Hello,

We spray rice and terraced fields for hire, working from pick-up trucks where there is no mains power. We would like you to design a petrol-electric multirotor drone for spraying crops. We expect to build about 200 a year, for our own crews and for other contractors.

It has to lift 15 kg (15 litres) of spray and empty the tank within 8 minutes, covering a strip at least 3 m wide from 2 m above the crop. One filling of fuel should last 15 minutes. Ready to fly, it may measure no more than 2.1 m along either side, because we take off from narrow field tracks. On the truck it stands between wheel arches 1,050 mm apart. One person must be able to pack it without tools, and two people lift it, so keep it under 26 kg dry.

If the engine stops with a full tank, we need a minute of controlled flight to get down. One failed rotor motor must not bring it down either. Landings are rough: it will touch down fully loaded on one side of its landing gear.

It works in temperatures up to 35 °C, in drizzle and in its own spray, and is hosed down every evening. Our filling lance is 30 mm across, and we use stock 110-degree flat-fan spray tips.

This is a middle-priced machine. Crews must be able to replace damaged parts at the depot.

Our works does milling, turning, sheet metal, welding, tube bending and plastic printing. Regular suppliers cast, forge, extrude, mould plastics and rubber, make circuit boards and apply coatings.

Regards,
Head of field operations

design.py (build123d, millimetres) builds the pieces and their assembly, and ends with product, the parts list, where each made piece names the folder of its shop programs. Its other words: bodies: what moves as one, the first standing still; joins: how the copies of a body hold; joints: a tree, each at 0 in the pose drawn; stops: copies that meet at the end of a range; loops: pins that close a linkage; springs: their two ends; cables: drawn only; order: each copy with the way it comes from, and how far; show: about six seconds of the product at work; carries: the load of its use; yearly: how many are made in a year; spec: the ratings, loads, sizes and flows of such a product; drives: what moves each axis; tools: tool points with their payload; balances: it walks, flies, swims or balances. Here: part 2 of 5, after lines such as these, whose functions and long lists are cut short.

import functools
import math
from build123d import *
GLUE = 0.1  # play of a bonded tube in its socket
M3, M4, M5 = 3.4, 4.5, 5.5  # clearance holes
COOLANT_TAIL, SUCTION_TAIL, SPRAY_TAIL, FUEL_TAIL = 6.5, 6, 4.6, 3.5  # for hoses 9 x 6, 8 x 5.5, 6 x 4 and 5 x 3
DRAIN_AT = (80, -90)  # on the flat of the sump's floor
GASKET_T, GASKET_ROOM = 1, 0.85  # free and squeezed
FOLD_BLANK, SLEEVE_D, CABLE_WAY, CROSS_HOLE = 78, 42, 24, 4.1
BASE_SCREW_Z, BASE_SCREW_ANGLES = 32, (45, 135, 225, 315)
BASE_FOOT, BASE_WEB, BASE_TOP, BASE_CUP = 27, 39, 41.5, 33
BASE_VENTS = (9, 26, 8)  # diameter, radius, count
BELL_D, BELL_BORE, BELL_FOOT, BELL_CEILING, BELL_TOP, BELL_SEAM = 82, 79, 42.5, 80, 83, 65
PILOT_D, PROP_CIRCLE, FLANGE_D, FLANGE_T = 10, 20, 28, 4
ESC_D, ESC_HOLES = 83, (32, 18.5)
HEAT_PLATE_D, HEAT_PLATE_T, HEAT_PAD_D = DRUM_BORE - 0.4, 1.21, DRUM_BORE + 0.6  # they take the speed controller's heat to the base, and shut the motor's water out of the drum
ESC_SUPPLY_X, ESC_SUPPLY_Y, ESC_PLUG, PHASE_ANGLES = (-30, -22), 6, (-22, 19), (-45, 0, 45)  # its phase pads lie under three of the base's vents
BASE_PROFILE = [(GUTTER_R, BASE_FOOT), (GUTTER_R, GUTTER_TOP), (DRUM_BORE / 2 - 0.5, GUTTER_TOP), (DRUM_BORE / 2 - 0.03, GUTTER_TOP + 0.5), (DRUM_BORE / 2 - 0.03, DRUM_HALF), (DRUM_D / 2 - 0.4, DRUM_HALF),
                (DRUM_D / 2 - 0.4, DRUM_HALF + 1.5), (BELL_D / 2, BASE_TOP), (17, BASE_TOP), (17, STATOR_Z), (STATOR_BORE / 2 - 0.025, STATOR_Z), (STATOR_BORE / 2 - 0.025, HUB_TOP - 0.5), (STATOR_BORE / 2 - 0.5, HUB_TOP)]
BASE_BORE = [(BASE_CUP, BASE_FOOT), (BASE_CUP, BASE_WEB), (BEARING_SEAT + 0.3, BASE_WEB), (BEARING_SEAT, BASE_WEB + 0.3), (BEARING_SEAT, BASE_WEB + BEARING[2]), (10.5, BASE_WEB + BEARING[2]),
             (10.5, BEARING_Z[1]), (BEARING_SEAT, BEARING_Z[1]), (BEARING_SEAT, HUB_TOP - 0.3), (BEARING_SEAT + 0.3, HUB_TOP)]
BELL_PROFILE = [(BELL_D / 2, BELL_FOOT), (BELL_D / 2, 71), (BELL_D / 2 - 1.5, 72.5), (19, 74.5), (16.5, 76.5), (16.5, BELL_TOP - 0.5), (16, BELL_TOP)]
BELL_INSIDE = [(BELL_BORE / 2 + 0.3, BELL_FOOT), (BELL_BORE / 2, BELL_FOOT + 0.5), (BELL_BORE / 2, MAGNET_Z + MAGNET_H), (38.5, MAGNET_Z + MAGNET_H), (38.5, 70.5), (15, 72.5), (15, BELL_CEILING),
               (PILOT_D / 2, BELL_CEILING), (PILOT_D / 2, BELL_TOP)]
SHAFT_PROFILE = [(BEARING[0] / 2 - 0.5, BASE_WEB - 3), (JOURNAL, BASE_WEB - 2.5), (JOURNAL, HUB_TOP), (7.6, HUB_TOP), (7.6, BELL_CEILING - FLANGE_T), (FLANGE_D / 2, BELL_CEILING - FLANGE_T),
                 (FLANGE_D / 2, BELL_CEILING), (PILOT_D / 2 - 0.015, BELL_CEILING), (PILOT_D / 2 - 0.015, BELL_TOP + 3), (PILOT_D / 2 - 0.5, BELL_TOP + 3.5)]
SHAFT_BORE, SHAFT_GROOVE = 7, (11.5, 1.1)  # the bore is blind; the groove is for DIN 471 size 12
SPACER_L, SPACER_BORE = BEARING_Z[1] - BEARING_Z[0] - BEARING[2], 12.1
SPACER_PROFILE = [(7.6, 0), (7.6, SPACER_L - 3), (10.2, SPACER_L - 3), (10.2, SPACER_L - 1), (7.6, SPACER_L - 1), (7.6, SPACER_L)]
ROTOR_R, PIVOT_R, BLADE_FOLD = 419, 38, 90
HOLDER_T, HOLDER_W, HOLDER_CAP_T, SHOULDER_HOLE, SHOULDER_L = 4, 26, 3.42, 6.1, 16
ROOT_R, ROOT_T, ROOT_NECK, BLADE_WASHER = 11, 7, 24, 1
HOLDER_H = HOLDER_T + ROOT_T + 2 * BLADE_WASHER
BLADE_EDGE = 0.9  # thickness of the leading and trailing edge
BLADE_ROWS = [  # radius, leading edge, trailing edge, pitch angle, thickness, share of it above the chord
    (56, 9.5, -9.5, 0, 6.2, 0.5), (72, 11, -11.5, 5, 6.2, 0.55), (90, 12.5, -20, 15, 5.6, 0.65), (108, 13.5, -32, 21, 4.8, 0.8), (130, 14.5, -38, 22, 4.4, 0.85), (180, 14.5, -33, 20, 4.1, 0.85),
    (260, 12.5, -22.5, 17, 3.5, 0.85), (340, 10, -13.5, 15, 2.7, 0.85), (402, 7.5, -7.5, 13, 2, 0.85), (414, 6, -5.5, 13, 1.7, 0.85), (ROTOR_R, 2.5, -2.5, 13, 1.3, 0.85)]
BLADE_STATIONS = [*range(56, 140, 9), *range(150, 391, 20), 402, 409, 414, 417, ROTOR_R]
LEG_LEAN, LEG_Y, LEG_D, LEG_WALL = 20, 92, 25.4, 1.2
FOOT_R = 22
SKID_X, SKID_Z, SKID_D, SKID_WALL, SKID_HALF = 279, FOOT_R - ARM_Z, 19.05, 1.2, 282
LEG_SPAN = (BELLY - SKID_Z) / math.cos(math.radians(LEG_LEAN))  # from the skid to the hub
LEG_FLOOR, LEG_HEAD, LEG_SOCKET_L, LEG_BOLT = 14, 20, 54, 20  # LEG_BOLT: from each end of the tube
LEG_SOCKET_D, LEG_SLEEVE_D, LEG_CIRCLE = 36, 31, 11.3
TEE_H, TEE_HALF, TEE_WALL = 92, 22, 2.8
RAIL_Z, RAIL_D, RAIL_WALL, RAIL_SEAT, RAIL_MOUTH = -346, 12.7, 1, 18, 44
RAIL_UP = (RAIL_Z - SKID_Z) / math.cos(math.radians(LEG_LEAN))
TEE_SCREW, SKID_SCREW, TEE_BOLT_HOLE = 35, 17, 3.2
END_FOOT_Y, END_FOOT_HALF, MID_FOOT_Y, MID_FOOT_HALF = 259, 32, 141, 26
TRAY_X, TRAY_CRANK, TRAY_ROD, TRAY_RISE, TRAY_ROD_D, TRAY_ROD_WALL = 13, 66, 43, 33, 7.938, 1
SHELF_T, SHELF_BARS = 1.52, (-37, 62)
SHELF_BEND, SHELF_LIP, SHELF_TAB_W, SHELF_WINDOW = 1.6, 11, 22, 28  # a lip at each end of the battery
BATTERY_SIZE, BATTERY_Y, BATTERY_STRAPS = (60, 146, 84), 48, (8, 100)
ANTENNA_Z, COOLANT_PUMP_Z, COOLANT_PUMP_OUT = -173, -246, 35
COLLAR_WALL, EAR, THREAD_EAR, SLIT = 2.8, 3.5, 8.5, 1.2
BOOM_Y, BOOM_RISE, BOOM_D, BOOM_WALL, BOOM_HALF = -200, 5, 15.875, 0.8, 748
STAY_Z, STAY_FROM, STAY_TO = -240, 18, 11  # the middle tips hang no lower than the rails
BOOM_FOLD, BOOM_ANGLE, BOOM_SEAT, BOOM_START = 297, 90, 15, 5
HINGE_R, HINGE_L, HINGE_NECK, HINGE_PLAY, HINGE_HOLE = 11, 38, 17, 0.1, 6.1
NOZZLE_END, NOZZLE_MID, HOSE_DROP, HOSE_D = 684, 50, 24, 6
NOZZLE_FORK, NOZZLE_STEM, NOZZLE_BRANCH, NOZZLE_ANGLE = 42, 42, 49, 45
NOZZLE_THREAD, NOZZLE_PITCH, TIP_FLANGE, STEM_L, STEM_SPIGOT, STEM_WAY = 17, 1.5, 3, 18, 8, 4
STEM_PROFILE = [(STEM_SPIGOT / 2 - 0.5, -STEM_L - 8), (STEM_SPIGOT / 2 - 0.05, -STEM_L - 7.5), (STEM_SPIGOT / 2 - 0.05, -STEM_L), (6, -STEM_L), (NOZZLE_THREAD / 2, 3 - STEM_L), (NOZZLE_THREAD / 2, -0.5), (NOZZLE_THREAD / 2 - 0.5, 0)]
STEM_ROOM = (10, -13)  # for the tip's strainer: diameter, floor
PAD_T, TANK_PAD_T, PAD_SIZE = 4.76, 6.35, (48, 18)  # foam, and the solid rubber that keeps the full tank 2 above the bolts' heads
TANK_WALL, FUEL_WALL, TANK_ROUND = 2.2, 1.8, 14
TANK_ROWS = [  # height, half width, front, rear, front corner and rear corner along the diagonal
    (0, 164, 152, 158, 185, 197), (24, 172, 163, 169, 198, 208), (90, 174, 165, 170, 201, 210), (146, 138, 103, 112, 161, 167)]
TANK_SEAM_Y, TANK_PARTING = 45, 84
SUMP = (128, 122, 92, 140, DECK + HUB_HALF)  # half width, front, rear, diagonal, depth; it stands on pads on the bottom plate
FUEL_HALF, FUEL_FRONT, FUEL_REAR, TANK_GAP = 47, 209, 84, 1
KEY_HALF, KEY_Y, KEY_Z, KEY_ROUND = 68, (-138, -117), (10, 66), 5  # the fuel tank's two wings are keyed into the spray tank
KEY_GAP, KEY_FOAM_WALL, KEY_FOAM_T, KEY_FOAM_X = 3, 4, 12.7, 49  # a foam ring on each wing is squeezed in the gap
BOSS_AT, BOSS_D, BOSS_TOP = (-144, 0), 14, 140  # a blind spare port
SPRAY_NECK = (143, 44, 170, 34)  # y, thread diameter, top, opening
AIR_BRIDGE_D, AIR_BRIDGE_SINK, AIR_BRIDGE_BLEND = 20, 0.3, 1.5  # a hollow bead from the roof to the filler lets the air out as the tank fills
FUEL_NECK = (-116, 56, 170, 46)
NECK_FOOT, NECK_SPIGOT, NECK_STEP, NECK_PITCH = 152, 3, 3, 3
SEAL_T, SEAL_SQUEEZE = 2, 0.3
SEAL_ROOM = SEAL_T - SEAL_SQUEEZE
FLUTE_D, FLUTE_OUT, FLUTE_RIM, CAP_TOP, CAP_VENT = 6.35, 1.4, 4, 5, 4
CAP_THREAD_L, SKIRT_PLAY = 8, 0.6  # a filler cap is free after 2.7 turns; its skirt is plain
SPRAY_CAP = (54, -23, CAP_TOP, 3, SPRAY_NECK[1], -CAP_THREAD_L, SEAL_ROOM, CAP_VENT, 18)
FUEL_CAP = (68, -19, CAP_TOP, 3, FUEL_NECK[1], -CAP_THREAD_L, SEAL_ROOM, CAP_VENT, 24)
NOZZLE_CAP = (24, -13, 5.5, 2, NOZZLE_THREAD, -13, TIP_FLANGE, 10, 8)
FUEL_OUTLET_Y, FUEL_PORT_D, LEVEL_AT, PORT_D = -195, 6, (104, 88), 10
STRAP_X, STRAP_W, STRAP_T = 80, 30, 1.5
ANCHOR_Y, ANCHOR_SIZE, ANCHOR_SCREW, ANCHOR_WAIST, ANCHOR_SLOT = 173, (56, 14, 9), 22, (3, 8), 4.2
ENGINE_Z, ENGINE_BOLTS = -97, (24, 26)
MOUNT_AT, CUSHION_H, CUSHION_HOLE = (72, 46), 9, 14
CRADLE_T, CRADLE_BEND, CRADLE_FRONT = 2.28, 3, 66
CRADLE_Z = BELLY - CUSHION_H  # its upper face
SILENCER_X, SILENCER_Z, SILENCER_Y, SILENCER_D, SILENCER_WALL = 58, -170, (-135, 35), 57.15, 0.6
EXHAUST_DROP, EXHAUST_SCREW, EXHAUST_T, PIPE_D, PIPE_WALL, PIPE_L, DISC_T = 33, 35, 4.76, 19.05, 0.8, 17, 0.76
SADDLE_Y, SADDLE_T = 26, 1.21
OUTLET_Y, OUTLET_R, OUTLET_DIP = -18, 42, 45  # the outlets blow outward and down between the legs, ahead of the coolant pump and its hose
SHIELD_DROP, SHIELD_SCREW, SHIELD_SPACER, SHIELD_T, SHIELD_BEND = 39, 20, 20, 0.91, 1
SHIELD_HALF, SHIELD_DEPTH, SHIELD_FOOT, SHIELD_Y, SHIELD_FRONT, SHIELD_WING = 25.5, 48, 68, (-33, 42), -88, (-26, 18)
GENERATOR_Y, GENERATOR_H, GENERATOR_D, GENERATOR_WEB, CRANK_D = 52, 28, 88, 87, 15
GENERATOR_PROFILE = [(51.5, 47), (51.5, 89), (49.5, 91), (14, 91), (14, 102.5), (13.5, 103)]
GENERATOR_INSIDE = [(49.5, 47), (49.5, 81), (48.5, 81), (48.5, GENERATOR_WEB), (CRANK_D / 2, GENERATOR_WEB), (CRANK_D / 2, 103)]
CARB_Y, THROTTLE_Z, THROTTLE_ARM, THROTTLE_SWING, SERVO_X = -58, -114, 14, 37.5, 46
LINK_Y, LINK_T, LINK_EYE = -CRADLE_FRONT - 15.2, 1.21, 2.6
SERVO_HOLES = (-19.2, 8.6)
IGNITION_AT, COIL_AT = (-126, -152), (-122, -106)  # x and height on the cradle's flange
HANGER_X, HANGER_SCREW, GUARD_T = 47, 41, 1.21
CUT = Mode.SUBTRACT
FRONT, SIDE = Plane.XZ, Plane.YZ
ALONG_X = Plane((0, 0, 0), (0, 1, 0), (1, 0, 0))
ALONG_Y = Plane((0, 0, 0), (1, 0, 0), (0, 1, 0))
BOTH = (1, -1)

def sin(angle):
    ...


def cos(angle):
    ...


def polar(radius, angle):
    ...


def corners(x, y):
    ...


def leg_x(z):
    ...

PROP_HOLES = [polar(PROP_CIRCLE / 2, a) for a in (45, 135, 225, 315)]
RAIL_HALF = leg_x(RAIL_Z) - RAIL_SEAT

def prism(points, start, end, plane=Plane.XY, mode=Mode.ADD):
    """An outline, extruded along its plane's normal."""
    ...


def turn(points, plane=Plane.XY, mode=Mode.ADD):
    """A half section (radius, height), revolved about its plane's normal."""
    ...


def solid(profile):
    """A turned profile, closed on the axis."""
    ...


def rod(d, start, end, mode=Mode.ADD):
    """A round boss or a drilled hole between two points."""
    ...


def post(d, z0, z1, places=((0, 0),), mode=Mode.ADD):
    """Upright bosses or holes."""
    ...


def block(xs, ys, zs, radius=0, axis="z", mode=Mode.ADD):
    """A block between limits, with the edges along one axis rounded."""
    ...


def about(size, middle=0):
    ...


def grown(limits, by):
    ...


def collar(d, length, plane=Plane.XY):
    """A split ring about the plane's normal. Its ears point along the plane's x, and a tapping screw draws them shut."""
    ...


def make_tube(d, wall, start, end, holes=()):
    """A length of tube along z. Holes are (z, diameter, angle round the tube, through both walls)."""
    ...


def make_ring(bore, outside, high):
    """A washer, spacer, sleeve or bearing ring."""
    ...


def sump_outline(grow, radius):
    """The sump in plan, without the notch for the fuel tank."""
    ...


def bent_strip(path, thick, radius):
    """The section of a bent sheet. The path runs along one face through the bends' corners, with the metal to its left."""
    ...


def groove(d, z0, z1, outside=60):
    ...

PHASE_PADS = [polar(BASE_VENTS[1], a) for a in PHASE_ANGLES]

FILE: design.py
# ---- Motors and rotors

BASE_VENT_PLACES = [polar(BASE_VENTS[1], 360 * k / BASE_VENTS[2]) for k in range(BASE_VENTS[2])]


def base_pockets():
    """For lightness; they join the cup to the gutter."""
    with BuildSketch(Plane.XY.offset(BASE_FOOT)) as pockets:
        for middle, half in ((0, 14), (90, 27), (180, 14), (270, 27)):
            SlotArc(Edge.make_circle(36, start_angle=middle - half, end_angle=middle + half), 12)
    return pockets.sketch


def make_motor_base():
    with BuildPart() as base:
        turn(BASE_PROFILE + BASE_BORE[::-1])
        extrude(base_pockets(), BASE_WEB - BASE_FOOT, dir=(0, 0, 1), mode=CUT)
        post(BASE_VENTS[0], BASE_WEB, BASE_TOP, BASE_VENT_PLACES, CUT)
        post(3, BASE_FOOT, BASE_FOOT + 7.5, corners(*ESC_HOLES), CUT)
        post(2.5, BASE_FOOT, BASE_FOOT + 9.5, corners(*ESC_HOLES), CUT)
        for a in BASE_SCREW_ANGLES:
            rod(3, (*polar(30, a), BASE_SCREW_Z), (*polar(50, a), BASE_SCREW_Z), CUT)
    return base.part


def make_heat_plate():
    """Lies on the base's foot with thermal grease; its window clears the supply leads' solder"""
    with BuildPart() as plate:
        post(HEAT_PLATE_D, 0, HEAT_PLATE_T)
        block((ESC_SUPPLY_X[0] - 4.5, ESC_SUPPLY_X[1] + 4.5), about(2 * ESC_SUPPLY_Y + 9), (0, HEAT_PLATE_T), 4, mode=CUT)
        post(M3, 0, HEAT_PLATE_T, corners(*ESC_HOLES), CUT)
        post(6, 0, HEAT_PLATE_T, PHASE_PADS, CUT)
    return plate.part


def make_heat_pad():
    """Heat-conducting silicone between the plate and the board; it seals in the drum and round the phase leads and screws"""
    with BuildPart() as pad:
        post(HEAT_PAD_D, 0, GASKET_T)
        post(2.8, 0, GASKET_T, corners(*ESC_HOLES) + PHASE_PADS, CUT)
    return pad.part


def make_bearing_spacer():
    """Passes the pressing force from one inner ring to the other; its collar centres it until the shaft is in"""
    with BuildPart() as spacer:
        turn(solid(SPACER_PROFILE))
        post(SPACER_BORE, 0, SPACER_L, mode=CUT)
    return spacer.part


BELL_VENT_D, BELL_VENTS, BELL_GROOVE = 4, [polar(24, 60 * k + 30) for k in range(6)], (BELL_D - 0.8, *about(0.8, BELL_SEAM))


def make_motor_bell():
    with BuildPart() as bell:
        turn(BELL_PROFILE + BELL_INSIDE[::-1])
        groove(*BELL_GROOVE)
        post(M3, BELL_CEILING, BELL_TOP, PROP_HOLES, CUT)
        post(BELL_VENT_D, 70, 77, BELL_VENTS, CUT)
    return bell.part


def make_motor_shaft():
    with BuildPart() as shaft:
        turn(solid(SHAFT_PROFILE))
        post(SHAFT_BORE, SHAFT_PROFILE[0][1], BELL_CEILING, mode=CUT)
        groove(SHAFT_GROOVE[0], BASE_WEB - SHAFT_GROOVE[1], BASE_WEB)
        post(3, BELL_CEILING - FLANGE_T, BELL_CEILING, PROP_HOLES, CUT)
    return shaft.part


def make_stator(d, bore, z, high, teeth):
    """A bought lamination stack with a coil on each tooth."""
    with BuildPart() as stator:
        post(0.62 * d, z, z + high)
        with PolarLocations(0, teeth):
            with Locations((0.385 * d, 0, z + high / 2)):
                Box(0.17 * d, 1.75 * d / teeth, high + 7)
            with Locations((0.483 * d, 0, z + high / 2)):
                Box(0.03 * d, 2.5 * d / teeth, high)
        post(bore, z, z + high, mode=CUT)
    return stator.part


def make_magnet_ring(d, bore, z, high, poles, yoke):
    """A bought steel ring with its magnets."""
    with BuildPart() as ring:
        post(d - 0.05, z, z + high)
        post(d - 2 * yoke, z, z + high, mode=CUT)
        with PolarLocations((d - 2 + bore) / 4, poles), Locations((0, 0, z + high / 2)):
            Box((d - 2 - bore) / 2, 2.4 * bore / poles, high)
    return ring.part


def holder_outline():
    """The plan of both holder plates."""
    horn, w = PIVOT_R - ROOT_R, HOLDER_W / 2
    return [(horn, w), (-horn, w), (-PIVOT_R - 9, 7.5, 7), (-PIVOT_R - 9, -7.5, 7), (-horn, -w), (horn, -w), (PIVOT_R + 9, -7.5, 7), (PIVOT_R + 9, 7.5, 7)]


PIVOTS = [(s * PIVOT_R, 0) for s in BOTH]
HOLDER_COVE, HOLDER_WINDOWS = ROOT_R + 0.5, [((s * 12.5, s * 23.5), about(19), 3.6) for s in BOTH]


def make_blade_holder():
    """Its horns stop the folded blades. The bolts' shoulders bear in 3.4 of its floor and end 0.4 short of the nuts' washers, so the nuts set the blades' friction."""
    with BuildPart() as holder:
        prism(holder_outline(), 0, HOLDER_T)
        block(about(2 * (PIVOT_R - ROOT_R)), about(HOLDER_W), (HOLDER_T, HOLDER_H))
        post(2 * HOLDER_COVE, HOLDER_T, HOLDER_H, PIVOTS, CUT)
        for xs, ys, corner in HOLDER_WINDOWS:
            block(xs, ys, (0, HOLDER_H), corner, mode=CUT)
        post(PILOT_D, 0, HOLDER_H, mode=CUT)
        post(M3, 0, HOLDER_H, PROP_HOLES, CUT)
        post(SHOULDER_HOLE, 0, HOLDER_T, PIVOTS, CUT)
    return holder.part


def make_holder_cap():
    with BuildPart() as cap:
        prism(holder_outline(), 0, HOLDER_CAP_T)
        for s in BOTH:
            block((s * 13, s * 30), about(8), (0, HOLDER_CAP_T), 3.9, mode=CUT)
        post(7, 0, HOLDER_CAP_T, mode=CUT)
        post(M3, 0, HOLDER_CAP_T, PROP_HOLES, CUT)
        post(SHOULDER_HOLE, 0, HOLDER_CAP_T, PIVOTS, CUT)
    return cap.part


def blade_row(radius):
    """The blade's sizes at any radius, on curves through its rows that never overshoot them."""
    rows = BLADE_ROWS
    rates = [[(v - u) / (b[0] - a[0]) for u, v in zip(a, b)] for a, b in zip(rows, rows[1:])]
    slopes = [[1] + [0] * 5, *([2 * p * q / (p + q) if p * q > 0 else 0 for p, q in zip(a, b)] for a, b in zip(rates, rates[1:])), rates[-1]]
    k = max(i for i, row in enumerate(rows[:-1]) if row[0] <= radius)
    h = rows[k + 1][0] - rows[k][0]
    t = (radius - rows[k][0]) / h
    return [(1 + 2 * t) * (1 - t) ** 2 * a + t * (1 - t) ** 2 * h * p + t * t * (3 - 2 * t) * b + t * t * (t - 1) * h * q for a, b, p, q in zip(rows[k], rows[k + 1], slopes[k], slopes[k + 1])]


def aerofoil(radius):
    _, lead, trail, pitch, thick, above = blade_row(radius)
    sides = []
    for way, share in ((1, above), (-1, 1 - above)):
        points = []
        for s, full in ((0, 0), (0.05, 0.45), (0.15, 0.82), (0.33, 1), (0.55, 0.88), (0.78, 0.53), (1, 0)):
            y = lead + (trail - lead) * s
            points.append(Vector(radius - PIVOT_R, y, y * sin(pitch) / cos(pitch) + way * (BLADE_EDGE / 2 + (thick - BLADE_EDGE) * share * full)))
        sides.append(points)
    top, bottom = sides
    spline = lambda points: Edge.make_spline(points, parameters=[0, 0.09, 0.2, 0.38, 0.58, 0.79, 1])
    return Face(Wire([spline(top), Edge.make_line(top[-1], bottom[-1]), spline(bottom), Edge.make_line(bottom[0], top[0])]))


@functools.cache
def make_ccw_blade():
    """Blades are weighed and paired within 0.2 g."""
    sections = [aerofoil(r) for r in BLADE_STATIONS]
    with BuildPart() as blade:
        prism([(-ROOT_R, -ROOT_R, ROOT_R - 0.1), (ROOT_NECK, -ROOT_R, 3), (ROOT_NECK, ROOT_R, 3), (-ROOT_R, ROOT_R, ROOT_R - 0.1)], -ROOT_T / 2, ROOT_T / 2)
        chamfer([e for e in blade.edges() if abs(e.center().Z) > 1], 1.2)
        loft(sections)
        for s in BOTH:  # cored out round the bolt's boss
            with BuildSketch(Plane.XY.offset(s * ROOT_T / 2)):
                with Locations((ROOT_NECK / 2 - ROOT_R / 2, 0)):
                    RectangleRounded(ROOT_NECK + ROOT_R - 5.6, 2 * ROOT_R - 5.6, 7)
                Circle(5.8, mode=CUT)
            extrude(amount=-s * 2.2, mode=CUT)
        post(6.2, -ROOT_T, ROOT_T, mode=CUT)
    return blade.part


def make_cw_blade():
    other = make_ccw_blade()
    with BuildPart() as blade:
        mirror(other, Plane.XZ)
    return blade.part


# ---- Landing gear

LEG_TUBE = (LEG_D, LEG_WALL, LEG_FLOOR, LEG_SPAN - LEG_HEAD, [(z, CROSS_HOLE, 90, True) for z in (LEG_FLOOR + LEG_BOLT, LEG_SPAN - LEG_HEAD - LEG_BOLT)])
SKID_TUBE = (SKID_D, SKID_WALL, -SKID_HALF, SKID_HALF, [(s * LEG_Y + t * SKID_SCREW, TEE_BOLT_HOLE, 0, True) for s in BOTH for t in BOTH])
RAIL_TUBE = (RAIL_D, RAIL_WALL, -RAIL_HALF, RAIL_HALF, [(s * (leg_x(RAIL_Z) - TEE_SCREW), TEE_BOLT_HOLE, 270, True) for s in BOTH])
TRAY_TUBE = (TRAY_ROD_D, TRAY_ROD_WALL, -LEG_Y - 6, LEG_Y + 6, [(y, 3.2, 270, True) for y in SHELF_BARS])
LEG_SOCKET_PROFILE = [(LEG_SLEEVE_D / 2 - 0.5, -LEG_SOCKET_L), (LEG_SLEEVE_D / 2, 0.5 - LEG_SOCKET_L), (LEG_SLEEVE_D / 2, -LEG_HEAD - 2), (LEG_SOCKET_D / 2, 2 - LEG_HEAD), (LEG_SOCKET_D / 2, 8)]
LEG_SOCKET_BORE = [((LEG_D + GLUE) / 2 + 0.5, -LEG_SOCKET_L), ((LEG_D + GLUE) / 2, 0.5 - LEG_SOCKET_L), ((LEG_D + GLUE) / 2, -LEG_HEAD)]
LEG_SEAT = Plane((0, 0, 0), (cos(LEG_LEAN), 0, -sin(LEG_LEAN)), (sin(LEG_LEAN), 0, cos(LEG_LEAN)))  # level, in a leg's own axes


def make_leg():
    return make_tube(*LEG_TUBE)


def make_skid():
    return make_tube(*SKID_TUBE)


def make_rail():
    return make_tube(*RAIL_TUBE)


def make_tray_rod():
    return make_tube(*TRAY_TUBE)


def make_leg_socket():
    with BuildPart() as socket:
        turn(solid(LEG_SOCKET_PROFILE))
        turn(solid(LEG_SOCKET_BORE), mode=CUT)
        split(bisect_by=LEG_SEAT, keep=Keep.BOTTOM)
        for a in (0, 120, 240):
            for d, deep in ((4, 9.5), (3.3, 12)):
                rod(d, LEG_SEAT.from_local_coords((*polar(LEG_CIRCLE, a), 0)), LEG_SEAT.from_local_coords((*polar(LEG_CIRCLE, a), -deep)), CUT)
        rod(CROSS_HOLE, (0, -20, -LEG_HEAD - LEG_BOLT), (0, 20, -LEG_HEAD - LEG_BOLT), CUT)
    return socket.part


RAIL_AXIS = Plane((0, 0, RAIL_UP), (0, 1, 0), -LEG_SEAT.x_dir)
TEE_LEG_BORE = [((LEG_D + GLUE) / 2, LEG_FLOOR), ((LEG_D + GLUE) / 2 + (TEE_H - LEG_FLOOR) * sin(0.5), TEE_H)]
TEE_RAIL_STEPS = (RAIL_SEAT, 27, 36, RAIL_MOUTH)
TEE_SKID_R, TEE_RAIL_R = SKID_D / 2 + TEE_WALL, RAIL_D / 2 + TEE_WALL


def tee_rail_cores():
    """The rail's socket is three half rings, each open to the other side, so that it leaves the mould"""
    r, cores = (RAIL_D + GLUE) / 2, []
    for s, start, end in zip((1, -1, 1), TEE_RAIL_STEPS, TEE_RAIL_STEPS[1:]):
        with BuildPart() as core:
            turn(solid([(r, start), (r, end)]), RAIL_AXIS)
            prism([(0, -r), (s * 10, -r - 0.2), (s * 10, r + 0.2), (0, r)][::s], start, end, RAIL_AXIS)
        cores.append(core.part)
    return cores


def foot_tee_moulding():
    """The tee before it is drilled: z runs up the leg and y along the skid."""
    bore, flare, cores = (SKID_D + GLUE) / 2, TEE_HALF * sin(0.7), tee_rail_cores()
    with BuildPart() as hollow:  # under the leg's end
        turn(solid([(9.3, 3), (LEG_D / 2 - 0.8, LEG_FLOOR)]))
        rod(2 * TEE_SKID_R, (0, -TEE_HALF, 0), (0, TEE_HALF, 0), CUT)
    with BuildPart() as tee:
        turn(solid([(TEE_SKID_R - 1, 0), (LEG_SLEEVE_D / 2, LEG_FLOOR), (LEG_SLEEVE_D / 2, TEE_H - 0.8), (LEG_SLEEVE_D / 2 - 0.8, TEE_H)]))
        turn(solid([(TEE_SKID_R, -TEE_HALF), (TEE_SKID_R + flare, 0), (TEE_SKID_R, TEE_HALF)]), ALONG_Y)
        turn(solid([(TEE_RAIL_R, 0), (TEE_RAIL_R, RAIL_MOUTH)]), RAIL_AXIS)
        turn(solid(TEE_LEG_BORE), mode=CUT)
        add([hollow.part, *cores], mode=CUT)
        turn(solid([(bore + flare, -TEE_HALF), (bore, 0), (bore + flare, TEE_HALF)]), ALONG_Y, CUT)
    return tee.part


TEE_HOLES = [  # diameter, from, to
    (CROSS_HOLE, (0, -LEG_SLEEVE_D / 2, LEG_FLOOR + LEG_BOLT), (0, LEG_SLEEVE_D / 2 + 2, LEG_FLOOR + LEG_BOLT)),
    (TEE_BOLT_HOLE, *[RAIL_AXIS.from_local_coords((0, y, TEE_SCREW)) for y in (TEE_RAIL_R, -TEE_RAIL_R - 2)]),
    *[(TEE_BOLT_HOLE, (TEE_SKID_R + 0.2, s * SKID_SCREW, 0), (-TEE_SKID_R - 2, s * SKID_SCREW, 0)) for s in BOTH]]


def make_foot_tee():
    moulding = foot_tee_moulding()
    with BuildPart() as tee:
        add(moulding)
        for hole in TEE_HOLES:
            rod(*hole, CUT)
    return tee.part


def make_foot(half, closed):
    """A ribbed rubber egg on the skid; a closed one caps its end."""
    with BuildPart() as foot:
        with BuildSketch(FRONT):
            with BuildLine():
                ends = (SKID_D / 2 + 3.5, -half), (12 if closed else SKID_D / 2 + 3.5, half)
                ThreePointArc(ends[0], (FOOT_R, 0), ends[1])
                Polyline(ends[1], (0, half), (0, -half), ends[0])
            make_face()
        revolve(axis=Axis.Z)
        if closed:
            fillet(foot.edges().filter_by(GeomType.CIRCLE).group_by(Axis.Z)[-1], 9)
        post(SKID_D - 0.6, -half, SKID_HALF - END_FOOT_Y if closed else half, mode=CUT)
        with PolarLocations(FOOT_R, 12, 15):
            Box(7, 2.4, 2 * half, mode=CUT)
    return foot.part


def make_end_foot():
    return make_foot(END_FOOT_HALF, True)


def make_mid_foot():
    return make_foot(MID_FOOT_HALF, False)


EARS_DOWN = Plane((0, 0, 0), (0, 0, -1), (1, 0, 0))
EARS_BACK = Plane((0, 0, 0), (0, 1, 0), (0, 0, 1))


def make_tray_crank():
    reach = TRAY_CRANK - TRAY_ROD
    with BuildPart() as crank:
        prism([(-5, 6), (5, 6), (5, TRAY_RISE - 4.5, 1.5), (reach, TRAY_RISE - 4.5), (reach, TRAY_RISE + 4.5), (-5, TRAY_RISE + 4.5, 3)], -4.5, 4.5, FRONT)
        rod(TRAY_ROD_D + 4.5, (reach, -6, TRAY_RISE), (reach, 6, TRAY_RISE))
        collar(RAIL_D, 11, EARS_DOWN)
        rod(TRAY_ROD_D + 0.2, (reach, -6, TRAY_RISE), (reach, 6, TRAY_RISE), CUT)
    return crank.part


def shelf_screws():
    return [(s * TRAY_ROD, y) for y in SHELF_BARS for s in BOTH]


BATTERY_ENDS = about(BATTERY_SIZE[1] + 0.6, BATTERY_Y)
SHELF_PATHS = [[(SHELF_BARS[0], 0), (y, 0), (y, SHELF_LIP)] for y in (BATTERY_ENDS[1] + SHELF_T, BATTERY_ENDS[0])]  # the rear lip, and a tab out of the front window


def make_battery_shelf():
    lip, tab = (bent_strip(path, SHELF_T, SHELF_BEND) for path in SHELF_PATHS)
    half, relief = SHELF_WINDOW / 2, BATTERY_ENDS[0] - SHELF_BEND - 2 * SHELF_T
    with BuildPart() as shelf:
        prism(lip, *about(BATTERY_SIZE[0]), SIDE)
        for y in SHELF_BARS:
            block(about(2 * TRAY_ROD + 12), about(14, y), (0, SHELF_T), 3)
        prism([(-half, relief, 1.4), (half, relief, 1.4), (half, 34, 8), (-half, 34, 8)], 0, SHELF_T, mode=CUT)
        block(about(SHELF_WINDOW), about(44, 92), (0, SHELF_T), 8, mode=CUT)
        prism(tab, *about(SHELF_TAB_W), SIDE)
        post(M3, 0, SHELF_T, shelf_screws(), CUT)
    return shelf.part


def make_antenna_collar():
    with BuildPart() as clip:
        rod(9, (0, 0, 0), (LEG_D / 2 + 9, 0, 0))
        collar(LEG_D, 12, EARS_BACK)
        rod(5.2, (LEG_D / 2 + 2, 0, 0), (LEG_D / 2 + 9, 0, 0), CUT)
    return clip.part


def make_pump_clamp():
    """Carries the coolant pump beside a rear leg"""
    with BuildPart() as clamp:
        block((0, COOLANT_PUMP_OUT), about(12), about(14))
        collar(LEG_D, 14, EARS_BACK)
        collar(30, 14, Plane((COOLANT_PUMP_OUT, 0, 0), (0, 1, 0), (0, 0, 1)))
    return clamp.part


# ---- Boom

STAY_TUBE = (RAIL_D, RAIL_WALL, BOOM_Y + STAY_TO, -LEG_Y - STAY_FROM)
INNER_BOOM_TUBE = (BOOM_D, BOOM_WALL, BOOM_START, BOOM_FOLD - BOOM_SEAT)
OUTER_BOOM_TUBE = (BOOM_D, BOOM_WALL, BOOM_FOLD + BOOM_SEAT, BOOM_HALF)
BOOM_SLEEVE = BOOM_D + 2 * COLLAR_WALL


def make_boom_stay():
    return make_tube(*STAY_TUBE)


def make_inner_boom():
    return make_tube(*INNER_BOOM_TUBE)


def make_outer_boom():
    return make_tube(*OUTER_BOOM_TUBE)


def make_stay_clamp():
    with BuildPart() as clamp:
        rod(RAIL_D + 2 * COLLAR_WALL, (0, 0, 0), (0, -STAY_FROM - 18, 0))
        collar(LEG_D, 22, EARS_BACK)
        rod(RAIL_D + 0.2, (0, -STAY_FROM, 0), (0, -STAY_FROM - 18, 0), CUT)
    return clamp.part


EARS_FORWARD = Plane((0, 0, 0), (0, -1, 0), (-1, 0, 0))


def make_boom_hanger():
    with BuildPart() as hanger:
        rod(RAIL_D + 2 * COLLAR_WALL, (0, 0, 0), (0, STAY_TO + 18, 0))
        collar(BOOM_D, 22, EARS_FORWARD)
        rod(RAIL_D + 0.2, (0, STAY_TO, 0), (0, STAY_TO + 18, 0), CUT)
    return hanger.part


def coupling_ends():
    return [Plane((s * 21 * cos(BOOM_RISE), 0, 21 * sin(BOOM_RISE)), (-s * sin(BOOM_RISE), 0, cos(BOOM_RISE)), (s * cos(BOOM_RISE), 0, sin(BOOM_RISE))) for s in BOTH]


def make_boom_coupling():
    with BuildPart() as coupling:
        block(about(18), about(16), about(16), 5, "x")
        for end in coupling_ends():
            turn(solid([(BOOM_SLEEVE / 2 - 2.5, -18), (BOOM_SLEEVE / 2 - 0.1, -15), (BOOM_SLEEVE / 2 - 0.1, 0)]), end)
            collar(BOOM_D, 16, end)
            turn(solid([(BOOM_D / 2 + 0.05, BOOM_START - 21), (BOOM_D / 2 + 0.05, 20)]), end, CUT)
    return coupling.part


KNUCKLE_PLAN = [(HINGE_L + 0.5, HINGE_R), (-HINGE_R, HINGE_R, HINGE_R), (-HINGE_R, -HINGE_R, 0.5), (HINGE_L + 0.5, -HINGE_R)]
KNUCKLE_PROFILE = [(BOOM_SLEEVE / 2 - 0.5, HINGE_L), (BOOM_SLEEVE / 2, HINGE_L - 0.5), (BOOM_SLEEVE / 2, HINGE_NECK), (16, HINGE_NECK), (16, -HINGE_R)]
KNUCKLE_BORE = [((BOOM_D + GLUE) / 2 + 0.5, HINGE_L), ((BOOM_D + GLUE) / 2, HINGE_L - 0.5), ((BOOM_D + GLUE) / 2, BOOM_SEAT)]
KNUCKLE_SHOULDER, KNUCKLE_LAP = HINGE_R + HINGE_PLAY, -BLADE_WASHER / 2


def make_boom_knuckle():
    """Either half of a boom's fold. The lap's square corner meets the other half's shoulder when the boom is spread, and its side does when it is folded."""
    with BuildPart() as knuckle:
        prism(KNUCKLE_PLAN, -HINGE_R, HINGE_R)
        block((-HINGE_R, KNUCKLE_SHOULDER), about(30), (KNUCKLE_LAP, HINGE_R), mode=CUT)
        turn(solid(KNUCKLE_PROFILE), ALONG_X, Mode.INTERSECT)
        turn(solid(KNUCKLE_BORE), ALONG_X, CUT)
        post(HINGE_HOLE, -HINGE_R, 0, mode=CUT)
    return knuckle.part


def make_boom_plug():
    with BuildPart() as plug:
        turn(solid([(BOOM_D / 2 - BOOM_WALL - 0.5, -12), (BOOM_D / 2 - BOOM_WALL + 0.02, -11), (BOOM_D / 2 - BOOM_WALL + 0.02, 0), (8.5, 0), (8.5, 3), (6, 5)]))
        post(10, -12, 1, mode=CUT)
    return plug.part


def make_hose_clip():
    with BuildPart() as clip:
        block(about(6), about(6), (-HOSE_DROP, 0))
        rod(14, (-3, 0, -HOSE_DROP), (3, 0, -HOSE_DROP))
        rod(BOOM_D + 4.4, (-3, 0, 0), (3, 0, 0))
        rod(BOOM_D + 0.1, (-3, 0, 0), (3, 0, 0), CUT)
        rod(10.1, (-3, 0, -HOSE_DROP), (3, 0, -HOSE_DROP), CUT)
    return clip.part


def nozzle_seats():
    """The ends of the two stems; z points out of them."""
    return [Plane((length * sin(a), 0, -NOZZLE_FORK - length * cos(a)), (0, 1, 0), (sin(a), 0, -cos(a))) for a, length in ((0, NOZZLE_STEM), (NOZZLE_ANGLE, NOZZLE_BRANCH))]


NOZZLE_HOSE, HOSE_TAIL_L = (-14, 48), 10


def make_nozzle_body():
    with BuildPart() as body:
        rod(13, (0, 0, 0), (0, 0, -NOZZLE_FORK - 4))
        rod(10.5, (NOZZLE_HOSE[0], 0, -HOSE_DROP), (NOZZLE_HOSE[1], 0, -HOSE_DROP))
        for seat, length in zip(nozzle_seats(), (NOZZLE_STEM, NOZZLE_BRANCH)):
            turn(solid([(6, -length), (6, -STEM_L)]), seat)
        collar(BOOM_D, 16, Plane((0, 0, 0), (0, 1, 0), (1, 0, 0)))
        rod(HOSE_D + 0.1, (NOZZLE_HOSE[0], 0, -HOSE_DROP), (NOZZLE_HOSE[1], 0, -HOSE_DROP), CUT)
        rod(5, (0, 0, -HOSE_DROP), (0, 0, -NOZZLE_FORK - 5), CUT)
        for seat, length in zip(nozzle_seats(), (NOZZLE_STEM, NOZZLE_BRANCH)):
            turn(solid([(2.6, -length), (2.6, -STEM_L - 8.5), (STEM_SPIGOT / 2 + 0.05, -STEM_L - 8.5), (STEM_SPIGOT / 2 + 0.05, -STEM_L)]), seat, CUT)
    return body.part

def make_nozzle_stem():
    with BuildPart() as stem:
        turn(solid(STEM_PROFILE))
        post(STEM_WAY, STEM_PROFILE[0][1], 0, mode=CUT)
        post(*STEM_ROOM, 0, mode=CUT)
    return stem.part


def flute_places(d, count):
    return [polar(d / 2 + FLUTE_OUT, 360 * (k + 0.5) / count) for k in range(count)]


def skirt_profile(thread_d, mouth, start):
    r = (thread_d + SKIRT_PLAY) / 2
    return [(r, mouth), (r, start - SKIRT_PLAY / 2), (thread_d / 2, start)]


def make_screw_cap(d, mouth, top, edge, thread_d, start, roof, opening, flutes):
    with BuildPart() as cap:
        turn([(opening / 2, top), (d / 2, top, edge), (d / 2, mouth + 0.5), (d / 2 - 0.5, mouth), (thread_d / 2, mouth), (thread_d / 2, roof), (opening / 2, roof)])
        if start > mouth:
            turn(solid(skirt_profile(thread_d, mouth, start)), mode=CUT)
        post(FLUTE_D, mouth + FLUTE_RIM, top, flute_places(d, flutes), CUT)
    return cap.part


def make_nozzle_cap():
    return make_screw_cap(*NOZZLE_CAP)


def make_nozzle_tip():
    """A bought flat-fan tip with its gasket, strainer and anti-drip valve."""
    with BuildPart() as tip:
        turn([(2, -11), (4, -11), (4, 0), (7.5, 0), (7.5, TIP_FLANGE), (4.8, TIP_FLANGE), (4.8, 9), (3, 11), (0.6, 11), (0.6, 8), (2, 6)])
        prism([(0, 9.5), (1.2, 12), (-1.2, 12)], -6, 6, FRONT, CUT)
    return tip.part


def make_hose_plug():
    with BuildPart() as plug:
        turn(solid([(HOSE_D / 2, -9), (HOSE_D / 2, 0), (4.5, 0), (4.5, 2)]))
    return plug.part


def make_hose_tail():
    """A bought stem with a barb for the spray hose; it is bonded in a nozzle body"""
    with BuildPart() as tail:
        turn(solid([(HOSE_D / 2, -9), (HOSE_D / 2, 0), (4, 0), (4, 1.5), (2, 1.5), (2, 5), (SPRAY_TAIL / 2, 5), (1.9, HOSE_TAIL_L)]))
        post(3.1, -9, HOSE_TAIL_L, mode=CUT)
    return tail.part


def make_feed_tee():
    with BuildPart() as tee:
        turn(solid([(5, -4), (5, 3), (7, 4), (7, 52), (6, 54)]), ALONG_X)
        rod(11, (28, 0, 0), (28, 16, 0))
        rod(HOSE_D + 0.1, (-4, 0, 0), (54, 0, 0), CUT)
        rod(HOSE_D + 0.1, (28, 0, 0), (28, 16, 0), CUT)
    return tee.part


# ---- Tanks

def drawn_in(points, inset):
    """A convex outline, counter-clockwise, with every side moved inward."""
    out = []
    for a, b, c in zip(points[-1:] + points[:-1], points, points[1:] + points[:1]):
        first, second = (Vector(p[1] - q[1], q[0] - p[0]).normalized() for p, q in ((a, b), (b, c)))
        move = (first + second) * (inset / (1 + first.dot(second)))
        out.append((b[0] + move.X, b[1] + move.Y))
    return out


def tank_section(minus, plus):
    """An upright section of the spray tank, from two columns of its rows."""
    return [(row[plus], row[0]) for row in TANK_ROWS] + [(-row[minus], row[0]) for row in TANK_ROWS[::-1]]


def tank_shell(inset):
    with BuildPart() as shell:
        prism(drawn_in(tank_section(1, 1), inset), -250, 250, FRONT)
        prism(drawn_in(tank_section(2, 3), inset), -250, 250, SIDE, Mode.INTERSECT)
        for a in (45, 135):
            prism(drawn_in(tank_section(4, 5), inset), -300, 300, FRONT.rotated((0, 0, a)), Mode.INTERSECT)
        fillet(shell.edges(), TANK_ROUND - inset)
    return shell.part


def sump_body(inset):
    with BuildPart() as sump:
        prism(sump_outline(-inset, 10 - inset), inset - SUMP[4], 10)
        fillet(sump.edges().group_by(Axis.Z)[0], 7 - inset)
    return sump.part


def add_neck(body, neck, inset):
    """The stub for a filler neck, blended into the tank."""
    y, thread, top = *neck[:2], NECK_FOOT
    post(thread - 2 * inset, 80, top - inset, [(0, y)])
    reach = lambda spot: math.hypot(spot.X, spot.Y - y)
    foot = [e for e in body.edges() if all(abs(reach(e @ t) + inset - thread / 2) < 0.02 for t in (0, 0.3, 0.5, 1)) and (e @ 0.5).Z < top - inset - 0.5 and abs((e % 0.5).Z) < 0.999]
    fillet(foot, 3 + inset)


def rounded_block(xs, ys, zs, radius):
    with BuildPart() as body:
        block(xs, ys, zs)
        fillet(body.edges(), radius)
    return body.part


@functools.cache
def spray_tank_body(inset):
    """The spray tank's outside, or with an inset its room."""
    shell, sump = tank_shell(inset), sump_body(inset)
    gap = TANK_GAP + inset
    recess = rounded_block(about(2 * (KEY_HALF + gap)), grown(KEY_Y, KEY_GAP + inset), (-80, KEY_Z[1] + KEY_GAP + inset), 3 + inset)
    bridge_z = TANK_ROWS[3][0] - AIR_BRIDGE_SINK - AIR_BRIDGE_D / 2
    with BuildPart() as boss:
        post(BOSS_D - 2 * inset, BOSS_TOP - 30, BOSS_TOP - inset, [BOSS_AT])
        fillet(boss.edges().group_by(Axis.Z)[-1], 4 - inset)
    with BuildPart() as body:
        add([shell, sump, boss.part])
        fillet(min((face for face in body.faces() if face.inner_wires()), key=lambda face: abs(face.center().Z)).inner_wires()[0].edges(), 3 + inset)
        add_neck(body, SPRAY_NECK, inset)
        rod(AIR_BRIDGE_D - 2 * inset, (0, 0, bridge_z), (0, SPRAY_NECK[0], bridge_z))
        fillet(body.edges(Select.NEW), AIR_BRIDGE_BLEND + inset)
        block(about(2 * (FUEL_HALF + gap)), (-250, gap - FUEL_REAR), (-60, 200), 6 + gap, mode=CUT)
        add(recess, mode=CUT)
    return body.part


@functools.cache
def spray_tank_outside():
    shell, under = tank_shell(0), tank_shell(0.6)
    with BuildPart() as seam:
        block(about(400), about(2.5, TANK_SEAM_Y), (TANK_PARTING, 200))
        add(under, mode=CUT)
    outside = spray_tank_body(0)
    with BuildPart() as body:
        add(outside)
        add(seam.part, mode=CUT)
    return body.part


def make_spray_tank():
    outside, room = spray_tank_outside(), spray_tank_body(TANK_WALL)
    with BuildPart() as tank:
        add(outside)
        add(room, mode=CUT)
        post(SPRAY_NECK[1] - 2 * NECK_STEP, NECK_FOOT - 6, NECK_FOOT, [(0, SPRAY_NECK[0])], CUT)
        post(PORT_D, -SUMP[4], 6 - SUMP[4], [DRAIN_AT], CUT)
        post(PORT_D, TANK_ROWS[3][0] - 6, TANK_ROWS[3][0], [LEVEL_AT], CUT)
    return tank.part


@functools.cache
def fuel_tank_body(inset):
    plan = [(-26, -FUEL_FRONT), (26, -FUEL_FRONT), (FUEL_HALF, -178), (FUEL_HALF, -FUEL_REAR), (-FUEL_HALF, -FUEL_REAR), (-FUEL_HALF, -178)]
    with BuildPart() as nose:
        prism(drawn_in([(-FUEL_FRONT, 0), (-FUEL_REAR, 0), (-FUEL_REAR, 122), (-192, 110), (-FUEL_FRONT, 96)], inset), -60, 60, SIDE)
        prism(drawn_in(plan, inset), -10, 200, mode=Mode.INTERSECT)
        fillet(nose.edges(), 6 - inset)
    with BuildPart() as shoulder:  # flush with the spray tank's chamfer
        prism(drawn_in([(-TANK_ROWS[2][2], 70), (-FUEL_REAR, 70), (-FUEL_REAR, TANK_ROWS[3][0]), (-TANK_ROWS[3][2], TANK_ROWS[3][0]), (-TANK_ROWS[2][2], TANK_ROWS[2][0])], inset),
              inset + 0.3 - FUEL_HALF, FUEL_HALF - 0.3 - inset, SIDE)
        fillet(shoulder.edges(), 6.5 - inset)
    wings = rounded_block(about(2 * (KEY_HALF - inset)), grown(KEY_Y, -inset), grown(KEY_Z, -inset), KEY_ROUND - inset)
    with BuildPart() as body:
        add([nose.part, shoulder.part, wings])
        fillet([edge for face in body.faces().filter_by(Axis.X) for wire in face.inner_wires() for edge in wire.edges()], 2 + inset)
        add_neck(body, FUEL_NECK, inset)
    return body.part


def make_fuel_tank():
    outside, room = fuel_tank_body(0), fuel_tank_body(FUEL_WALL)
    with BuildPart() as tank:
        add(outside)
        add(room, mode=CUT)
        post(FUEL_NECK[1] - 2 * NECK_STEP, NECK_FOOT - 6, NECK_FOOT, [(0, FUEL_NECK[0])], CUT)
        post(FUEL_PORT_D, 0, 6, [(0, FUEL_OUTLET_Y)], CUT)
    return tank.part


def make_wing_cushion():
    """Stretched over a wing of the fuel tank; x and y are the tank's y and z."""
    with BuildPart() as ring:
        for by, mode in ((KEY_FOAM_WALL, Mode.ADD), (-0.3, CUT)):
            block(grown(KEY_Y, by), grown(KEY_Z, by), (0, KEY_FOAM_T), KEY_ROUND + by, mode=mode)
    return ring.part


def neck_profile(neck):
    """z = 0 is the neck's top."""
    r, foot = neck[1] / 2, NECK_FOOT - neck[2]
    return [(r - 1, 0), (r, -1), (r, foot), (r - NECK_STEP - 0.05, foot), (r - NECK_STEP - 0.05, foot - NECK_SPIGOT)]


def make_neck(neck):
    """Spin-welded to its tank"""
    profile = neck_profile(neck)
    with BuildPart() as ring:
        turn(solid(profile))
        post(neck[3], profile[-1][1], 0, mode=CUT)
    return ring.part


def make_spray_neck():
    return make_neck(SPRAY_NECK)


def make_fuel_neck():
    return make_neck(FUEL_NECK)


def make_spray_cap():
    return make_screw_cap(*SPRAY_CAP)


def make_fuel_cap():
    return make_screw_cap(*FUEL_CAP)


def make_cap_vent():
    """A bought duckbill valve that lets air in and nothing out; its flange lies under the cap's roof"""
    r = CAP_VENT / 2 + 0.08
    with BuildPart() as vent:
        turn(solid([(r - 0.4, CAP_TOP), (r, CAP_TOP - 0.5), (r, SEAL_ROOM), (3.5, SEAL_ROOM), (3.5, SEAL_ROOM - 1), (r, SEAL_ROOM - 1), (1, SEAL_ROOM - 6)]))
        turn(solid([(0.9, CAP_TOP), (0.9, SEAL_ROOM - 1), (0.1, SEAL_ROOM - 6)]), mode=CUT)
    return vent.part


def make_fuel_vent():
    """A bought two-way breather: it lets air in as the fuel is drawn, and vapour out as the tank warms. It hangs under the cap's roof by the bead of its rubber stem"""
    r, top = CAP_VENT / 2 + 0.08, CAP_TOP + 1
    with BuildPart() as vent:
        turn(solid([(r - 0.4, top), (r + 0.3, CAP_TOP + 0.2), (r + 0.3, CAP_TOP), (r, CAP_TOP), (r, SEAL_ROOM), (5, SEAL_ROOM), (5, SEAL_ROOM - 7), (4, SEAL_ROOM - 8)]))
        post(1.8, SEAL_ROOM - 3, top, mode=CUT)
        post(3, SEAL_ROOM - 8, SEAL_ROOM - 5, mode=CUT)
    return vent.part


def make_spray_seal():
    return make_ring(SPRAY_NECK[3], SPRAY_NECK[1] + 0.4, SEAL_T)


def make_fuel_seal():
    return make_ring(FUEL_NECK[3], FUEL_NECK[1] + 0.4, SEAL_T)


def make_drain_fitting():
    """A bought spin-weld hose tail"""
    with BuildPart() as fitting:
        turn([(3.5, 2), (4.95, 2), (4.95, 0), (9, 0), (9, -3), (4.5, -4), (4.5, -10), (2.8, -12), (2.8, -16), (SUCTION_TAIL / 2 + 0.2, -16), (2.7, -22), (2.1, -22), (2.1, -10)])
    return fitting.part


def make_fuel_elbow():
    with BuildPart() as elbow:
        turn(solid([(2.95, 2), (2.95, 0), (7, 0), (7, -2), (6.5, -3), (6.5, -18), (5, -19), (5, -34), (6, -35), (6, -48), (4, -51)]))
        turn(solid([(5, 0), (5, -14), (6, -15), (6, -22), (4.5, -24), (FUEL_TAIL / 2, -24), (FUEL_TAIL / 2, -32)]), ALONG_X.shift_origin((0, 0, -44)))
        post(3, -44, 2, mode=CUT)
        rod(2.2, (1, 0, -44), (-32, 0, -44), CUT)
    return elbow.part


def make_strap_anchor():
    w, d, h = ANCHOR_SIZE
    with BuildPart() as anchor:
        block(about(w), about(d), (0, h), 3)
        block(about(STRAP_W + 3), about(d), (0, ANCHOR_WAIST[0]), mode=CUT)
        block(about(STRAP_W + 3), about(d), (ANCHOR_WAIST[1], h), mode=CUT)
        block(about(STRAP_W + 5), about(ANCHOR_SLOT), (0, h), 2, mode=CUT)
        post(M3, 0, h, [(s * ANCHOR_SCREW, 0) for s in BOTH], CUT)
    return anchor.part


def make_tank_strap():
    """A bought webbing strap, with an eye round the inner bar of each anchor."""
    low, high = (z - TANK_PAD_T for z in ANCHOR_WAIST)
    end = ANCHOR_Y - ANCHOR_SLOT / 2
    path = [(end, low), *[(TANK_ROWS[k][3], TANK_ROWS[k][0]) for k in (2, 3)], *[(-TANK_ROWS[k][2], TANK_ROWS[k][0]) for k in (3, 2)], (-end, low)]
    with BuildPart() as strap:
        for grow, mode in ((STRAP_T, Mode.ADD), (0, CUT)):
            points = drawn_in(path, -grow)
            prism([(points[0][0], low), *[(*p, TANK_ROUND + grow) for p in points[1:-1]], (points[-1][0], low)], -STRAP_W / 2, STRAP_W / 2, SIDE, mode)
        for s in BOTH:
            bar = s * (ANCHOR_Y - ANCHOR_SIZE[1] / 2), s * end
            block(about(STRAP_W), (bar[0] - s * STRAP_T, bar[1] + s * STRAP_T), (low - STRAP_T, high + STRAP_T), STRAP_T, "x")
            block(about(STRAP_W), bar, (low, high), mode=CUT)
    return strap.part


# ---- Engine: z = 0 is the crank's axis

ENGINE_TOP = CRADLE_Z - CRADLE_T - ENGINE_Z
EXHAUST_HOLES, SHIELD_HOLES = ([(0, s * y) for s in BOTH] for y in (EXHAUST_SCREW, SHIELD_SCREW))
HEAD_X, TAIL_X, TAIL_Y, PLUG_X, CRANK_END = 112, 126, 20, 140, 119


def make_engine():
    """A bought water-cooled flat twin."""
    with BuildPart() as engine:
        turn(solid([(28, -38), (36, -32), (36, 36), (30, 42), (22, 42), (22, GENERATOR_Y), (17.97, GENERATOR_Y), (17.97, 81)]), ALONG_Y)
        post(13, 10, ENGINE_TOP, corners(*ENGINE_BOLTS))
        post(12, -SHIELD_DROP, -30, SHIELD_HOLES)
        post(4, -SHIELD_DROP, 10 - SHIELD_DROP, SHIELD_HOLES, CUT)
        for s in BOTH:
            block((s * 25, s * 98), about(54), about(54), 10, "x")  # cylinder and jacket
            block((s * 98, s * HEAD_X), about(58), about(58), 9, "x")  # head
            for y, z in corners(21, 21):
                rod(7, (s * HEAD_X, y, z), (s * (HEAD_X + 4), y, z))
            rod(18, (s * HEAD_X, 0, 0), (s * PLUG_X, 0, 0))  # plug and its cap
            block(about(24, s * SILENCER_X), about(2 * EXHAUST_SCREW + 12), (-EXHAUST_DROP, -26), 6)
            post(M4, -EXHAUST_DROP, -26, [(s * SILENCER_X, y) for _, y in EXHAUST_HOLES], CUT)
            post(16, -EXHAUST_DROP, -12, [(s * SILENCER_X, 0)], CUT)
            for t in BOTH:
                rod(COOLANT_TAIL, (s * HEAD_X, t * TAIL_Y, 0), (s * TAIL_X, t * TAIL_Y, 0))  # coolant tails
        block(about(30), (CARB_Y - 15, -34), (-1, 26), 8)  # inlet elbow
        rod(20.2, (0, -20, 0), (0, 81, 0), CUT)
        post(5, ENGINE_TOP - 12, ENGINE_TOP, corners(*ENGINE_BOLTS), CUT)
    return engine.part


def make_carburettor():
    z = THROTTLE_Z - ENGINE_Z
    with BuildPart() as carb:
        block(about(32), about(32, CARB_Y), (z - 16, -1), 4)
        turn(solid([(12, z - 16), (12, z - 20), (21, z - 22), (21, z - 46), (17, z - 49)]), Plane((0, CARB_Y, 0)))  # air filter
        rod(FUEL_TAIL, (0, CARB_Y, z), (-26, CARB_Y, z))  # fuel tail
        rod(5.1, (0, CARB_Y - 16, z), (0, CARB_Y + 10, z), CUT)
    return carb.part


def make_crankshaft():
    with BuildPart() as shaft:
        turn(solid([(10, -19.8), (10, GENERATOR_WEB), (CRANK_D / 2 - 0.01, GENERATOR_WEB), (CRANK_D / 2 - 0.01, 102), (6, 102), (6, CRANK_END)]), ALONG_Y)
        block((4.5, 8), (89, 101), about(5), mode=CUT)
    return shaft.part


def make_crank_key():
    """DIN 6885, 5 x 5 x 12."""
    with BuildPart() as key:
        block((4.5, 9.5), (89.05, 100.95), about(4.98))
    return key.part


GENERATOR_VENT_D, GENERATOR_VENTS, KEYWAY = 20, [polar(32, 60 * k + 30) for k in range(6)], (5, CRANK_D / 2 + 2.3)


def make_generator_bell():
    with BuildPart() as bell:
        turn(GENERATOR_PROFILE + GENERATOR_INSIDE[::-1])
        block((0, KEYWAY[1]), about(KEYWAY[0]), (GENERATOR_WEB, 103), mode=CUT)
        post(GENERATOR_VENT_D, GENERATOR_WEB, 91, GENERATOR_VENTS, CUT)
    return bell.part


def crank_arm(front):
    """A lever that ends at the face `front` (y), with a grooved pin for the throttle link."""
    prism([(-4, -4, 3.5), (4, -4, 3.5), (3, THROTTLE_ARM + 3, 2.5), (-3, THROTTLE_ARM + 3, 2.5)], -front - 1.5, -front, FRONT)
    turn(solid([(1.25, 0), (1.25, -1.5), (0.95, -1.5), (0.95, -2.05), (1.25, -2.05), (1.25, -3)]), ALONG_Y.shift_origin((0, 0, THROTTLE_ARM)).offset(front))


def make_throttle():
    with BuildPart() as throttle:
        rod(5, (0, CARB_Y + 9.9, 0), (0, LINK_Y + 1, 0))
        crank_arm(LINK_Y + 0.1)
    return throttle.part


def make_servo_case():
    """A micro servo; its ears lie on y = 0 and its output points to -y."""
    with BuildPart() as case:
        block(about(12.2), (-6.8, 15.9), (-6.1, 16.7), 0.6, "y")
        block(about(12.2), (-2.5, 0), (-10.85, 21.45), 1, "y")
        rod(11.6, (0, -6.8, 0), (0, -10.8, 0))
        rod(5, (0, -8.8, 0), (0, -10.8, 0), CUT)
        for z in SERVO_HOLES:
            rod(2.2, (0, 0, -z), (0, -2.5, -z), CUT)
    return case.part


def make_servo_horn():
    with BuildPart() as horn:
        rod(4.8, (0, -8.9, 0), (0, LINK_Y + CRADLE_FRONT + 1, 0))
        crank_arm(LINK_Y + CRADLE_FRONT + 0.1)
    return horn.part


def make_throttle_link():
    with BuildPart() as link:
        block((-3.5, SERVO_X + 3.5), about(7), (0, LINK_T), 3.4)
        post(LINK_EYE, 0, LINK_T, [(0, 0), (SERVO_X, 0)], CUT)
    return link.part


CRADLE_PATH = [(62, 0), (-CRADLE_FRONT, 0), (-CRADLE_FRONT, -134)]
MODULE_SCREW = 8


def cradle_front_screws():
    return [(x + s * MODULE_SCREW, z) for x, z in (IGNITION_AT, COIL_AT) for s in BOTH]


def make_cradle():
    """z = 0 is its upper face. Its flange carries the ignition at the left and the servo at the right."""
    servo = THROTTLE_Z - CRADLE_Z
    with BuildPart() as cradle:
        prism(bent_strip(CRADLE_PATH, CRADLE_T, CRADLE_BEND), -142, 88, SIDE)
        prism([(-150, 70), (-150, -38), (-110, -38, 10), (-88, 0, 10), (-88, 70)], -10, 1, mode=CUT)
        prism([(-104, -140), (-104, -18, 6), (SERVO_X - 14, -18, 6), (SERVO_X - 14, servo - 16), (SERVO_X + 14, servo - 16), (SERVO_X + 14, -18, 6), (95, -18), (95, -140)], 55, 70, FRONT, CUT)
        block(about(30), about(76), (-5, 1), 10, mode=CUT)
        post(CUSHION_HOLE, -5, 1, corners(*MOUNT_AT), CUT)
        post(M5, -5, 1, corners(*ENGINE_BOLTS), CUT)
        block(about(12.7, SERVO_X), (-70, -55), about(23.3, servo + 5.3), mode=CUT)
        for z in SERVO_HOLES:
            rod(2, (SERVO_X, -70, servo - z), (SERVO_X, -55, servo - z), CUT)
        for x, z in cradle_front_screws():
            rod(M3, (x, -70, z - CRADLE_Z), (x, -55, z - CRADLE_Z), CUT)
    return cradle.part


def make_cushion():
    """Half of a bought two-piece engine mount."""
    with BuildPart() as cushion:
        turn([(4, -CRADLE_T / 2), (CUSHION_HOLE / 2, -CRADLE_T / 2), (CUSHION_HOLE / 2, 0), (11, 0), (10, CUSHION_H), (4, CUSHION_H)])
    return cushion.part


OUTLET_ANGLES = (OUTLET_DIP, 180 - OUTLET_DIP)  # round the right and the left can
SILENCER_TUBES = [(SILENCER_D, SILENCER_WALL, *SILENCER_Y, [(0, PIPE_D, 270, False), (OUTLET_Y, PIPE_D, angle, False)]) for angle in OUTLET_ANGLES]
PIPE_TUBE = (PIPE_D, PIPE_WALL, -PIPE_L, 0)


def make_silencer_can():
    return make_tube(*SILENCER_TUBES[0])


def make_left_silencer_can():
    return make_tube(*SILENCER_TUBES[1])


def make_silencer_pipe():
    return make_tube(*PIPE_TUBE)


def make_silencer_end():
    with BuildPart() as disc:
        post(SILENCER_D, 0, DISC_T)
    return disc.part


def make_silencer_flange():
    with BuildPart() as flange:
        prism([(-7, -EXHAUST_SCREW - 7, 5), (7, -EXHAUST_SCREW - 7, 5), (16, 0, 20), (7, EXHAUST_SCREW + 7, 5), (-7, EXHAUST_SCREW + 7, 5), (-16, 0, 20)], -EXHAUST_T, 0)
        post(PIPE_D + 0.15, -EXHAUST_T, 0, mode=CUT)
        post(4, -EXHAUST_T, 0, EXHAUST_HOLES, CUT)
    return flange.part


SADDLE_TOP = ENGINE_Z - EXHAUST_DROP - EXHAUST_T - SILENCER_Z


def make_silencer_saddle():
    """Two of them carry a can from its flange, so that the pipe doesn't"""
    with BuildPart() as saddle:
        prism([(-9.5, SADDLE_TOP), (-15, SADDLE_TOP - 6, 2), (-15, 20), (15, 20), (15, SADDLE_TOP - 6, 2), (9.5, SADDLE_TOP)], -SADDLE_T / 2, SADDLE_T / 2)
        post(SILENCER_D, -SADDLE_T, SADDLE_T, mode=CUT)
    return saddle.part


SHIELD_PATHS = [[(0, 0), (-s * SHIELD_HALF, 0), (-s * SHIELD_HALF, -SHIELD_DEPTH), (-s * SHIELD_FOOT, -SHIELD_DEPTH)] for s in BOTH]


def make_heat_shield():
    """Bright, with air at both sides: its walls stand between the cans and the carburettor, its feet between the cans and the battery; z = 0 is its upper face"""
    left, right = SHIELD_PATHS
    (low, high), corner, back = SHIELD_WING, SHIELD_BEND + SHIELD_T + 1, SHIELD_Y[0]
    with BuildPart() as shield:
        prism(bent_strip(right[:0:-1] + left[1:], SHIELD_T, SHIELD_BEND), -SHIELD_Y[1], -SHIELD_Y[0], FRONT)
        for s in BOTH:
            wing = [(back, -corner), (back - 3, -corner, 1), (back - 3, high, 3), (SHIELD_FRONT, high, 6), (SHIELD_FRONT, low, 6), (back, corner - SHIELD_DEPTH)]
            prism(wing, *sorted((s * SHIELD_HALF, s * (SHIELD_HALF - SHIELD_T))), SIDE)
        post(M4, -SHIELD_T, 0, SHIELD_HOLES, CUT)
    return shield.part


# ---- Cooling

def radiator_screws():
    return corners(HANGER_X, HANGER_SCREW)
